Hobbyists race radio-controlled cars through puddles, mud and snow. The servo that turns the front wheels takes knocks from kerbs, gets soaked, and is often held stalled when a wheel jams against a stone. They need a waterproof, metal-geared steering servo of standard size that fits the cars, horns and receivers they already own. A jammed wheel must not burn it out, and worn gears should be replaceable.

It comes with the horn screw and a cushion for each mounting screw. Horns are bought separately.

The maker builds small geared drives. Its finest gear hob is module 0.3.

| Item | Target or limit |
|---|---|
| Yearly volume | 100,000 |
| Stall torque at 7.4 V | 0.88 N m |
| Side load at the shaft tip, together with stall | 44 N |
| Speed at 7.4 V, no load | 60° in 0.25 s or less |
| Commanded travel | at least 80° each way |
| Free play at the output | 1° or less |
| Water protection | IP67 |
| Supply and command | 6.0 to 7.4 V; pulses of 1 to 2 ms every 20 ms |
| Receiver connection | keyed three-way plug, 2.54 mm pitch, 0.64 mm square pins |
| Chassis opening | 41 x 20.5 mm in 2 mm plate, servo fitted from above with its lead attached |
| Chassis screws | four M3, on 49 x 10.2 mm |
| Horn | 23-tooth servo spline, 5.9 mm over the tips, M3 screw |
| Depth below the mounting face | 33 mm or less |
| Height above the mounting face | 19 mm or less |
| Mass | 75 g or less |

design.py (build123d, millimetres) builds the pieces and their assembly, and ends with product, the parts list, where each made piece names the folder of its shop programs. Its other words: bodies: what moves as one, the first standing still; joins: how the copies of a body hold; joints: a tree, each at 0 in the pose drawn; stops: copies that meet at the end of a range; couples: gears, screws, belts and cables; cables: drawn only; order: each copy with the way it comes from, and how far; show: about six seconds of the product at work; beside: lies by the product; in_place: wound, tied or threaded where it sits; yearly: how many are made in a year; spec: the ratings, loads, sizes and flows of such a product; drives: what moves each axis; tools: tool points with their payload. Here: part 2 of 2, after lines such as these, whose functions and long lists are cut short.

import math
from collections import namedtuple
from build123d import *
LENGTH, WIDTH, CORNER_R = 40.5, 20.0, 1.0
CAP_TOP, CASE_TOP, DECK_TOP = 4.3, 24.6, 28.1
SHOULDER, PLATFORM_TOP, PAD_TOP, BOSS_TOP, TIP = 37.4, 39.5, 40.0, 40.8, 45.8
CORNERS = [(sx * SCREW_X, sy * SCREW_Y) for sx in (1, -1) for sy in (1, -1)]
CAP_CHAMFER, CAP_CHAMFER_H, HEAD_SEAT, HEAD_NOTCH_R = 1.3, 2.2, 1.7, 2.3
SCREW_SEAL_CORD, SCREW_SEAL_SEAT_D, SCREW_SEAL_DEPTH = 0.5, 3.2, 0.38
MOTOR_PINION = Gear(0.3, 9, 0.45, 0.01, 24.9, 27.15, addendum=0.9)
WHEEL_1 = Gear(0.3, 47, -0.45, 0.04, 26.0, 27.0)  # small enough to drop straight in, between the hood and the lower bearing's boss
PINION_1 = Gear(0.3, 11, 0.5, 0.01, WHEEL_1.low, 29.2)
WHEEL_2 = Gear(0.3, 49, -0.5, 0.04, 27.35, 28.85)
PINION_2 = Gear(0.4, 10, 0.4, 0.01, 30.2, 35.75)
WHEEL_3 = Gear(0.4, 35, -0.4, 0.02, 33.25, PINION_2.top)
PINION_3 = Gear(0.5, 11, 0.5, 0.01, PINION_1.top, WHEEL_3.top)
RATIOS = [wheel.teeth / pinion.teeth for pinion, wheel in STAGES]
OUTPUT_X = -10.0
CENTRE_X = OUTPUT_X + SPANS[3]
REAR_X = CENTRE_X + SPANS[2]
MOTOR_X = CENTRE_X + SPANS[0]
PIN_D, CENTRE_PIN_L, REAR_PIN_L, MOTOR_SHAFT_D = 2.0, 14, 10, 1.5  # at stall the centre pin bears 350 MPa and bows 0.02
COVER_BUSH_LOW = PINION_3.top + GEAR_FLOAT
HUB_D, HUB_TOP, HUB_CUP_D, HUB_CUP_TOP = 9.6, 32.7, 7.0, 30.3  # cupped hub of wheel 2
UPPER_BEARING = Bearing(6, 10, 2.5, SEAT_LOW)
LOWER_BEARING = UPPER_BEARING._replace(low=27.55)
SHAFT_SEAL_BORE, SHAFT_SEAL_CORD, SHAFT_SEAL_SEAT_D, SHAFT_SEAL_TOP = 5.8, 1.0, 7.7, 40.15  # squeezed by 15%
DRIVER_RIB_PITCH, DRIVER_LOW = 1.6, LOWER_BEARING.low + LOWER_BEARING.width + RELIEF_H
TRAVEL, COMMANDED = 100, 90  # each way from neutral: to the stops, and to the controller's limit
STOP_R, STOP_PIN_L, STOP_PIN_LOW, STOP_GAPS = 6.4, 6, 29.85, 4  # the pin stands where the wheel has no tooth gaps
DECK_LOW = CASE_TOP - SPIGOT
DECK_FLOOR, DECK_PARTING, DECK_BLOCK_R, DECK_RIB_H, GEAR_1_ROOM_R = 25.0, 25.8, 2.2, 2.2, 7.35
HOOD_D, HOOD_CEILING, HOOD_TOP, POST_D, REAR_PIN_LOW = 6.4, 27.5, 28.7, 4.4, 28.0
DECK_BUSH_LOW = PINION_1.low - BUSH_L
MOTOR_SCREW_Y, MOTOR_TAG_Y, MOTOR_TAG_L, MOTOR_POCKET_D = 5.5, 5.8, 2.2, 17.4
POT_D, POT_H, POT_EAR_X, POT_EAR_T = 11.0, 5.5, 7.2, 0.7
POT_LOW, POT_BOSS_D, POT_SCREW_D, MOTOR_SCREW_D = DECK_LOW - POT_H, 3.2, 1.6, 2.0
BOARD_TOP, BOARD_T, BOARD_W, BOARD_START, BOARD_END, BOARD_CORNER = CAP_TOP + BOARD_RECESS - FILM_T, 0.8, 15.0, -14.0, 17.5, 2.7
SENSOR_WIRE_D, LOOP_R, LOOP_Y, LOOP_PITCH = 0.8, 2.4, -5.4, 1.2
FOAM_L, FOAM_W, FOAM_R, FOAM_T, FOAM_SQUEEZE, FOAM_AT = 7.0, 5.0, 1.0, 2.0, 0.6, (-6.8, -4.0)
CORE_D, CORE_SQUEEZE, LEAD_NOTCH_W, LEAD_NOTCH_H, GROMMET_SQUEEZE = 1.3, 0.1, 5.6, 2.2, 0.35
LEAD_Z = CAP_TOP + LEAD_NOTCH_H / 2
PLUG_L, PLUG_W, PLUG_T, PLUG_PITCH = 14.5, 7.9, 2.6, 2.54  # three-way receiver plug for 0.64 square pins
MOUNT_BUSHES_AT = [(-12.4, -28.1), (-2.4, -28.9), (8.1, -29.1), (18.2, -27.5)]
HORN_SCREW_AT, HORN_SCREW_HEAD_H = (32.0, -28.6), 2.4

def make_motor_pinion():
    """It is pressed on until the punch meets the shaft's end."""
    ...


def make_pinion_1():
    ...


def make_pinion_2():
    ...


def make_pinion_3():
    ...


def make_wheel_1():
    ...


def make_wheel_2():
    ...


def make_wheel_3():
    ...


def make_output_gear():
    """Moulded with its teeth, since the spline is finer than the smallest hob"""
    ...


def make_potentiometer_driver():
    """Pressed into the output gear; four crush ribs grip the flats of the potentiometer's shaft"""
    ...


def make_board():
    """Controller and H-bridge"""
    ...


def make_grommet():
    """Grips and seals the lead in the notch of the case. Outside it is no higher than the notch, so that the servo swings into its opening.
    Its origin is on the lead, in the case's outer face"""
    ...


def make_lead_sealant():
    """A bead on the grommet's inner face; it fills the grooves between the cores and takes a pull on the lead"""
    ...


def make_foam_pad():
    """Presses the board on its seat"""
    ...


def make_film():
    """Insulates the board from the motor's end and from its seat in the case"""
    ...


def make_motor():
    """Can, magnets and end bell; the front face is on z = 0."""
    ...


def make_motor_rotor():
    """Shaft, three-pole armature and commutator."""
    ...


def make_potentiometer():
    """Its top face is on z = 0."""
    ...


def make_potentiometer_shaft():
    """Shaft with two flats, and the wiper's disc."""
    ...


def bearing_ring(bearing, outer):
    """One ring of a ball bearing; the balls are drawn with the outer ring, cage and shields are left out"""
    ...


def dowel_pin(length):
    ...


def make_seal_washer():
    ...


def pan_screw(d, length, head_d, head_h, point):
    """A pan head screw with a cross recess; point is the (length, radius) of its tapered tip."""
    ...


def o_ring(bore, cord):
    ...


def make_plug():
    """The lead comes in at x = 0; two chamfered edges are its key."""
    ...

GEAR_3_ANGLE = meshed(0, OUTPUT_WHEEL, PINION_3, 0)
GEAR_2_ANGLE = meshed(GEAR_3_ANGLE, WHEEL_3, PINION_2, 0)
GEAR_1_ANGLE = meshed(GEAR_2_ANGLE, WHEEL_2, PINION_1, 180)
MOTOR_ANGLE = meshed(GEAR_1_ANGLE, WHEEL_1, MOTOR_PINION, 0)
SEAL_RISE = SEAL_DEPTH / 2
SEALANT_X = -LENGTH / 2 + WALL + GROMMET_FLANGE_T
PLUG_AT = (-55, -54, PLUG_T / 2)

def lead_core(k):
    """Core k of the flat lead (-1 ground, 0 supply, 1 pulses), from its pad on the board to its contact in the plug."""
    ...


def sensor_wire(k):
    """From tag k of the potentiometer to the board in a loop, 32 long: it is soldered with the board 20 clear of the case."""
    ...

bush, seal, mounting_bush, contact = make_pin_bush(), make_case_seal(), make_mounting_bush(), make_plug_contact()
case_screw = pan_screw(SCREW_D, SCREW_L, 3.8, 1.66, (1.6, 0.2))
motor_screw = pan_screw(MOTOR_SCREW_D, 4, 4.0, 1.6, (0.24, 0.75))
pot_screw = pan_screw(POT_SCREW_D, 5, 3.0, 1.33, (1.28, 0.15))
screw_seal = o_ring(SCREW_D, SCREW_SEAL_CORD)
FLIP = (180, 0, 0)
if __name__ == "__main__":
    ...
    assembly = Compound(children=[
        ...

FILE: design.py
        Location((OUTPUT_X, 0, LOWER_BEARING.low)) * make_output_gear(),  # Output gear-1
        Location((OUTPUT_X, 0, DRIVER_LOW)) * make_potentiometer_driver(),  # Potentiometer driver-1
        Location((OUTPUT_X - STOP_R, 0, STOP_PIN_LOW)) * dowel_pin(STOP_PIN_L),  # Stop pin-1
        Location((CENTRE_X, 0, PINION_3.low), GEAR_3_ANGLE) * make_pinion_3(),  # Third pinion-1
        Location((CENTRE_X, 0, WHEEL_3.low), GEAR_3_ANGLE) * make_wheel_3(),  # Third wheel-1
        Location((REAR_X, 0, PINION_2.low), GEAR_2_ANGLE) * make_pinion_2(),  # Second pinion-1
        Location((REAR_X, 0, WHEEL_2.low), GEAR_2_ANGLE) * make_wheel_2(),  # Second wheel-1
        Location((CENTRE_X, 0, PINION_1.low), GEAR_1_ANGLE) * make_pinion_1(),  # First pinion-1
        Location((CENTRE_X, 0, WHEEL_1.low), GEAR_1_ANGLE) * make_wheel_1(),  # First wheel-1
        Location((MOTOR_X, 0, MOTOR_PINION.low), MOTOR_ANGLE) * make_motor_pinion(),  # Motor pinion-1
        Location((CENTRE_X, 0, DECK_BUSH_LOW)) * dowel_pin(CENTRE_PIN_L),  # Centre pin-1
        Location((REAR_X, 0, REAR_PIN_LOW)) * dowel_pin(REAR_PIN_L),  # Rear pin-1
        Location((CENTRE_X, 0, DECK_BUSH_LOW)) * bush,  # Pin bush-1
        *[Location((x, 0, COVER_BUSH_LOW)) * bush for x in (CENTRE_X, REAR_X)],  # Pin bush
        Location((OUTPUT_X, 0, UPPER_BEARING.low)) * bearing_ring(UPPER_BEARING, True),  # Upper bearing outer ring-1
        Location((OUTPUT_X, 0, UPPER_BEARING.low)) * bearing_ring(UPPER_BEARING, False),  # Upper bearing inner ring-1
        Location((OUTPUT_X, 0, LOWER_BEARING.low)) * bearing_ring(LOWER_BEARING, True),  # Lower bearing outer ring-1
        Location((OUTPUT_X, 0, LOWER_BEARING.low)) * bearing_ring(LOWER_BEARING, False),  # Lower bearing inner ring-1
        Location((MOTOR_X, 0, DECK_LOW)) * make_motor(),  # Motor-1
        Location((MOTOR_X, 0, DECK_LOW)) * make_motor_rotor(),  # Motor rotor-1
        *[Location((MOTOR_X, side * MOTOR_SCREW_Y, DECK_FLOOR)) * motor_screw for side in (1, -1)],  # Motor screw
        Location((OUTPUT_X, 0, DECK_LOW)) * make_potentiometer(),  # Potentiometer-1
        Location((OUTPUT_X, 0, DECK_LOW)) * make_potentiometer_shaft(),  # Potentiometer shaft-1
        *[Location((OUTPUT_X + side * POT_EAR_X, 0, POT_LOW), FLIP) * pot_screw for side in (1, -1)],  # Potentiometer screw
        Location((0, 0, BOARD_TOP), FLIP) * make_board(),  # Board-1
        Location((*FOAM_AT, BOARD_TOP - BOARD_T - FOAM_T)) * make_foam_pad(),  # Foam pad-1
        Location((0, 0, BOARD_TOP)) * make_film(),  # Insulating film-1
        Location((-LENGTH / 2, 0, LEAD_Z)) * make_grommet(),  # Grommet-1
        Location((SEALANT_X, 0, LEAD_Z)) * make_lead_sealant(),  # Lead sealant-1
        *[Location((0, 0, z)) * seal for z in (DECK_TOP - SEAL_RISE, CASE_TOP + SEAL_RISE, CAP_TOP - SEAL_RISE)],  # Case seal
        Location((OUTPUT_X, 0, SHAFT_SEAL_TOP - SHAFT_SEAL_CORD / 2)) * o_ring(SHAFT_SEAL_BORE, SHAFT_SEAL_CORD),  # Shaft seal-1
        Location((OUTPUT_X, 0, UPPER_BEARING.low + UPPER_BEARING.width)) * make_seal_washer(),  # Seal washer-1
        *[Location((*corner, HEAD_SEAT), FLIP) * case_screw for corner in CORNERS],  # Case screw
        *[Location((*corner, HEAD_SEAT + SCREW_SEAL_DEPTH / 2)) * screw_seal for corner in CORNERS],  # Screw seal
        Location(PLUG_AT) * make_plug(),  # Plug-1
        *[Location(PLUG_AT) * Location((0, k * PLUG_PITCH, 0)) * contact for k in (-1, 0, 1)],  # Plug contact
        *[Location(place) * mounting_bush for place in MOUNT_BUSHES_AT],  # Mounting bush
        Location((*HORN_SCREW_AT, HORN_SCREW_HEAD_H), FLIP) * pan_screw(3, 6, 5.6, HORN_SCREW_HEAD_H, (0.36, 1.15)),  # Horn screw-1
    ])


def made(folder, material, finish):
    return {"folder": folder, "material": material, "finish": finish}


def bought(name, material, finish, grams=None, **more):
    return {"bought": name, "material": material, "finish": finish, **({"grams": grams} if grams else {}), **more}


def copies(name, count):
    return [f"{name}-{k + 1}" for k in range(count)]


def hinge(name, moves, x, z, **more):
    return {"name": name, "type": "hinge", "on": "housing", "moves": moves, "at": [x, 0, z], "axis": [0, 0, 1], **more}


def from_above(*names, travel=20):
    return {"put": list(names), "from": [0, 0, 1], "travel": travel}


def from_below(*names, travel=25):
    return {"put": list(names), "from": [0, 0, -1], "travel": travel}


NYLON = "PA6-GF30"
STEEL = "case-hardening steel 16MnCr5"
BRASS, RUBBER, BLACK = "brass C360", "rubber NBR", "#1b1b1d plastic"
TOUGH_STEEL = "alloy steel 42CrMo4"  # bar as supplied, quenched and tempered to 30 HRC
MOTOR = "brushed DC motor 17 x 18, 7.4 V, 12000 rpm, 6 mN m and 1.2 A at stall"
POTENTIOMETER = "servo potentiometer 5 kOhm, 270 degrees, 11 mm"
BEARING = "ball bearing MR106, 6 x 10 x 2.5, radial play MC5"
PLUG = "DC power and signal plug, keyed three-way servo connector with crimp contacts, 2.54 pitch, 3 A"
VOLTS, PEAK_AMPS, STALL_TORQUE = 7.4, 2.4, 0.88  # reversing at full speed takes twice the stall current

product = {
    "name": "Waterproof metal-gear steering servo, standard size",
    "yearly": 100000,
    "pieces": {
        "Gear cover": made("gear_cover", NYLON, BLACK),
        "Gear deck": made("gear_deck", NYLON, BLACK),
        "Centre case": made("centre_case", "aluminium 6063-T6", "aluminium"),
        "Bottom cap": made("bottom_cap", NYLON, BLACK),
        "Label": made("label", "PET", "#f47a12 plastic"),
        "Output gear": made("output_gear", STEEL, "blackened steel"),
        "Potentiometer driver": made("potentiometer_driver", "acetal (POM)", "white plastic"),
        "Third pinion": made("third_pinion", STEEL, "blackened steel"),
        "Third wheel": made("third_wheel", TOUGH_STEEL, "blackened steel"),
        "Second pinion": made("second_pinion", STEEL, "blackened steel"),
        "Second wheel": made("second_wheel", BRASS, "brass"),
        "First pinion": made("first_pinion", STEEL, "blackened steel"),
        "First wheel": made("first_wheel", BRASS, "brass"),
        "Motor pinion": made("motor_pinion", BRASS, "brass"),
        "Pin bush": made("pin_bush", BRASS, "brass"),
        "Board": made("board", "FR4", "green plastic"),
        "Foam pad": made("foam_pad", "foam", "dark grey foam"),
        "Insulating film": made("film", "PET", "clear"),
        "Grommet": made("grommet", RUBBER, "black rubber"),
        "Mounting bush": made("mounting_bush", RUBBER, "black rubber"),
        "Motor": bought(MOTOR, "steel", "zinc steel", 12.5, threads=[
            {"male": False, "d": MOTOR_SCREW_D, "pitch": 0.4, "from": [0, y, 0], "to": [0, y, -3]} for y in (MOTOR_SCREW_Y, -MOTOR_SCREW_Y)]),
        "Motor rotor": bought(MOTOR, "steel", "copper", 4.5),
        "Potentiometer": bought(POTENTIOMETER, "PBT-GF30", "#2f5f9e plastic", 0.9),
        "Potentiometer shaft": bought(POTENTIOMETER, "brass", "brass", 0.9),
        "Upper bearing outer ring": bought(BEARING, "bearing steel 100Cr6", "steel", 0.4),
        "Upper bearing inner ring": bought(BEARING, "bearing steel 100Cr6", "steel", 0.2),
        "Lower bearing outer ring": bought(BEARING, "bearing steel 100Cr6", "steel", 0.4),
        "Lower bearing inner ring": bought(BEARING, "bearing steel 100Cr6", "steel", 0.2),
        "Centre pin": bought("hardened dowel pin ISO 8734 2 x 14", "bearing steel 100Cr6", "steel"),
        "Rear pin": bought("hardened dowel pin ISO 8734 2 x 10", "bearing steel 100Cr6", "steel"),
        "Stop pin": bought("hardened dowel pin ISO 8734 2 x 6", "bearing steel 100Cr6", "steel"),
        "Case seal": bought("O-ring 33 x 0.8, NBR", RUBBER, "black rubber"),
        "Shaft seal": {"bought": "ORING 5.8x1"},
        "Seal washer": bought("PTFE shim washer 6 x 8 x 0.25", "PTFE", "white plastic"),
        "Lead sealant": bought("polyurethane sealant, one bead", "rubber", "black rubber"),
        "Screw seal": {"bought": "ORING 2x0.5"},
        "Case screw": {"bought": "TAPPING 2x32"},
        "Motor screw": {"bought": "ISO7045 M2x4"},  # set with threadlocker, which isn't listed
        "Potentiometer screw": {"bought": "TAPPING 1.6x5"},
        "Horn screw": {"bought": "ISO7045 M3x6"},
        "Plug": bought(PLUG, "PA6", BLACK, 0.2),
        "Plug contact": bought(PLUG, "brass", "gold", 0.1),
    },
    "bodies": {
        "housing": ["Gear deck-1"],
        "output": ["Output gear-1", "Stop pin-1", "Upper bearing inner ring-1", "Lower bearing outer ring-1",
                   "Potentiometer driver-1", "Potentiometer shaft-1"],
        "gear 3": ["Third pinion-1", "Third wheel-1"],
        "gear 2": ["Second pinion-1", "Second wheel-1"],
        "gear 1": ["First pinion-1", "First wheel-1"],
        "rotor": ["Motor rotor-1", "Motor pinion-1"],
    },
    "joins": [
        ["First wheel-1", "First pinion-1", "press"],
        ["Second wheel-1", "Second pinion-1", "press"],
        ["Third wheel-1", "Third pinion-1", "press"],
        ["Motor pinion-1", "Motor rotor-1", "press"],
        ["Stop pin-1", "Output gear-1", "press"],
        ["Potentiometer driver-1", "Output gear-1", "press"],
        ["Potentiometer shaft-1", "Potentiometer driver-1", "press"],
        ["Rear pin-1", "Gear deck-1", "press"],
        ["Pin bush-1", "Gear deck-1", "press"],
        ["Pin bush-2", "Gear cover-1", "press"],
        ["Pin bush-3", "Gear cover-1", "press"],
        ["Upper bearing outer ring-1", "Gear cover-1", "press"],
        ["Lower bearing outer ring-1", "Output gear-1", "press"],
        ["Board-1", "Motor-1", "solder"],
        ["Foam pad-1", "Board-1", "glue"],
        ["Insulating film-1", "Board-1", "glue"],
        ["Lead sealant-1", "Grommet-1", "glue"],
        ["Label-1", "Gear cover-1", "glue"],
    ],
    "joints": [
        hinge("steer", "output", OUTPUT_X, UPPER_BEARING.low, range=[-TRAVEL, TRAVEL]),
        hinge("gear 3", "gear 3", CENTRE_X, WHEEL_3.low),
        hinge("gear 2", "gear 2", REAR_X, HUB_TOP),
        hinge("gear 1", "gear 1", CENTRE_X, WHEEL_1.top),
        hinge("motor", "rotor", MOTOR_X, DECK_LOW),
    ],
    "stops": [{"joint": "steer", "at": end, "between": ["Stop pin-1", "Gear cover-1"]} for end in (-TRAVEL, TRAVEL)],
    "couples": [
        {"follows": "gear 3", "drive": "steer", "ratio": -RATIOS[3], "between": ["Third pinion-1", "Output gear-1"]},
        {"follows": "gear 2", "drive": "gear 3", "ratio": -RATIOS[2], "between": ["Second pinion-1", "Third wheel-1"]},
        {"follows": "gear 1", "drive": "gear 2", "ratio": -RATIOS[1], "between": ["First pinion-1", "Second wheel-1"]},
        {"follows": "motor", "drive": "gear 1", "ratio": -RATIOS[0], "between": ["Motor pinion-1", "First wheel-1"]},
    ],
    # At the rated 7.4 V, 6 mN m x 237 x 0.9 for each stage gives 0.93 N m at stall; a third of that lasts. 12000 rpm / 237 is 304 degrees a second.
    # At 6.0 V it gives 0.76 N m and 246 degrees a second.
    "drives": [{"joint": "steer", "by": ["Motor-1", "Motor rotor-1"], "rated": 0.3, "peak": STALL_TORQUE, "speed": 304, "brake": False}],
    "tools": [{"on": "Output gear-1", "at": [OUTPUT_X, 0, TIP], "payload_kg": 4.5}],
    # Rails. VBAT: 6.0 to 7.4 V from the receiver, 1.2 A at stall and 2.4 A when reversing, by the red and black cores (22 AWG) and the 3 A plug to J1.
    #        +3V3: from regulator U2 on the board, 10 mA, for controller U1 and the potentiometer.
    # Motor: H-bridge Q1 to Q4, 4 A, to the motor's two tags, which are soldered through the board.
    # Potentiometer: three wires, +3V3, wiper and ground; the wiper goes to U1's analog input.
    # Command: pulses of 1 to 2 ms by the white core to U1. There is no brake and no stop button; without pulses U1 lets the bridge rest.
    # Limits: U1 commands 90 degrees each way at most. If the wiper stands still for 2 s under full drive, U1 cuts the bridge to a third
    #         until the command is reached or reversed: 1 W in the motor instead of 8.9, which leaves its can about 20 K above the air.
    "cables": [
        *[{"d": CORE_D, "finish": colour, "through": lead_core(k)} for k, colour in ((-1, BLACK), (0, "#c8102e plastic"), (1, "white plastic"))],
        *[{"d": SENSOR_WIRE_D, "finish": colour, "through": sensor_wire(k)} for k, colour in ((-1, BLACK), (0, "yellow plastic"), (1, "#c8102e plastic"))],
    ],
    "order": [
        {"group": "gear 1", "steps": [{"put": ["First pinion-1"]}, from_below("First wheel-1", travel=5)]},
        {"group": "gear 2", "steps": [{"put": ["Second pinion-1"]}, from_below("Second wheel-1", travel=6)]},
        {"group": "gear 3", "steps": [{"put": ["Third pinion-1"]}, from_above("Third wheel-1", travel=6)]},
        {"group": "output", "steps": [{"put": ["Output gear-1"]}, from_above("Stop pin-1", travel=16), from_below("Potentiometer driver-1", travel=8),
                                      from_below("Lower bearing outer ring-1", "Lower bearing inner ring-1", travel=6)]},
        {"group": "motor", "steps": [{"put": ["Motor-1", "Motor rotor-1"]}, from_above("Motor pinion-1", travel=6)]},
        {"group": "cover", "steps": [{"put": ["Gear cover-1"]}, from_below("Pin bush-2", "Pin bush-3", travel=12), from_below("Shaft seal-1", travel=14),
                                     from_below("Seal washer-1", travel=14), from_below("Upper bearing outer ring-1", "Upper bearing inner ring-1", travel=12)]},
        {"put": ["Gear deck-1"]},
        from_above("Pin bush-1", travel=10),
        from_below("Potentiometer-1", "Potentiometer shaft-1", travel=18),
        from_below(*copies("Potentiometer screw", 2), travel=10),
        from_below("@motor", travel=14),
        from_above(*copies("Motor screw", 2), travel=15),
        # Pins, teeth and the shaft seal are greased as they go in; the grease isn't listed
        from_above("Centre pin-1", "Rear pin-1"),
        from_above("@gear 1"),
        from_above("@gear 2"),
        from_above("@output"),
        from_above("@gear 3"),
        from_above("Case seal-1", travel=22),
        from_above("@cover", travel=22),
        from_below("Case seal-2"),
        from_below("Centre case-1"),
        # The lead, with its grommet, and the sensor's wires are soldered to the board outside the case; the motor's tags once it lies on its seat.
        {"group": "board", "steps": [{"put": ["Board-1"]}, from_above("Insulating film-1", travel=10), from_below("Foam pad-1", travel=4)]},
        from_below("Grommet-1", travel=8),
        from_below("@board", travel=14),
        {"put": ["Lead sealant-1"], "in_place": "poured"},
        {"group": "cap", "steps": [{"put": ["Bottom cap-1"]}, from_above("Case seal-3", travel=5), from_below(*copies("Screw seal", 4), travel=5)]},
        from_below("@cap", travel=10),
        from_below(*copies("Case screw", 4), travel=36),
        from_above("Label-1", travel=10),
        from_above("Plug-1", *copies("Plug contact", 3), travel=10),
        from_above(*copies("Mounting bush", 4), "Horn screw-1", travel=10),
    ],
    "beside": [*copies("Mounting bush", 4), "Horn screw-1"],
    "show": [{"move": {"steer": 60}, "seconds": 0.8}, {"move": {"steer": -60}, "seconds": 1.2}, {"move": {"steer": COMMANDED}, "seconds": 1.5},
             {"move": {"steer": -COMMANDED}, "seconds": 1.6}, {"move": {"steer": 0}, "seconds": 0.9}],
    "spec": {
        "grams": 62,
        "volts": VOLTS,
        "ip": 67,
        "loads": [{"joint": "steer", "newton_metres": STALL_TORQUE},
                  {"on": "Output gear-1", "newtons": 44, "way": [0, 1, 0], "at": [OUTPUT_X, 0, TIP]}],
        "size": [None, None, TIP],
    },
}
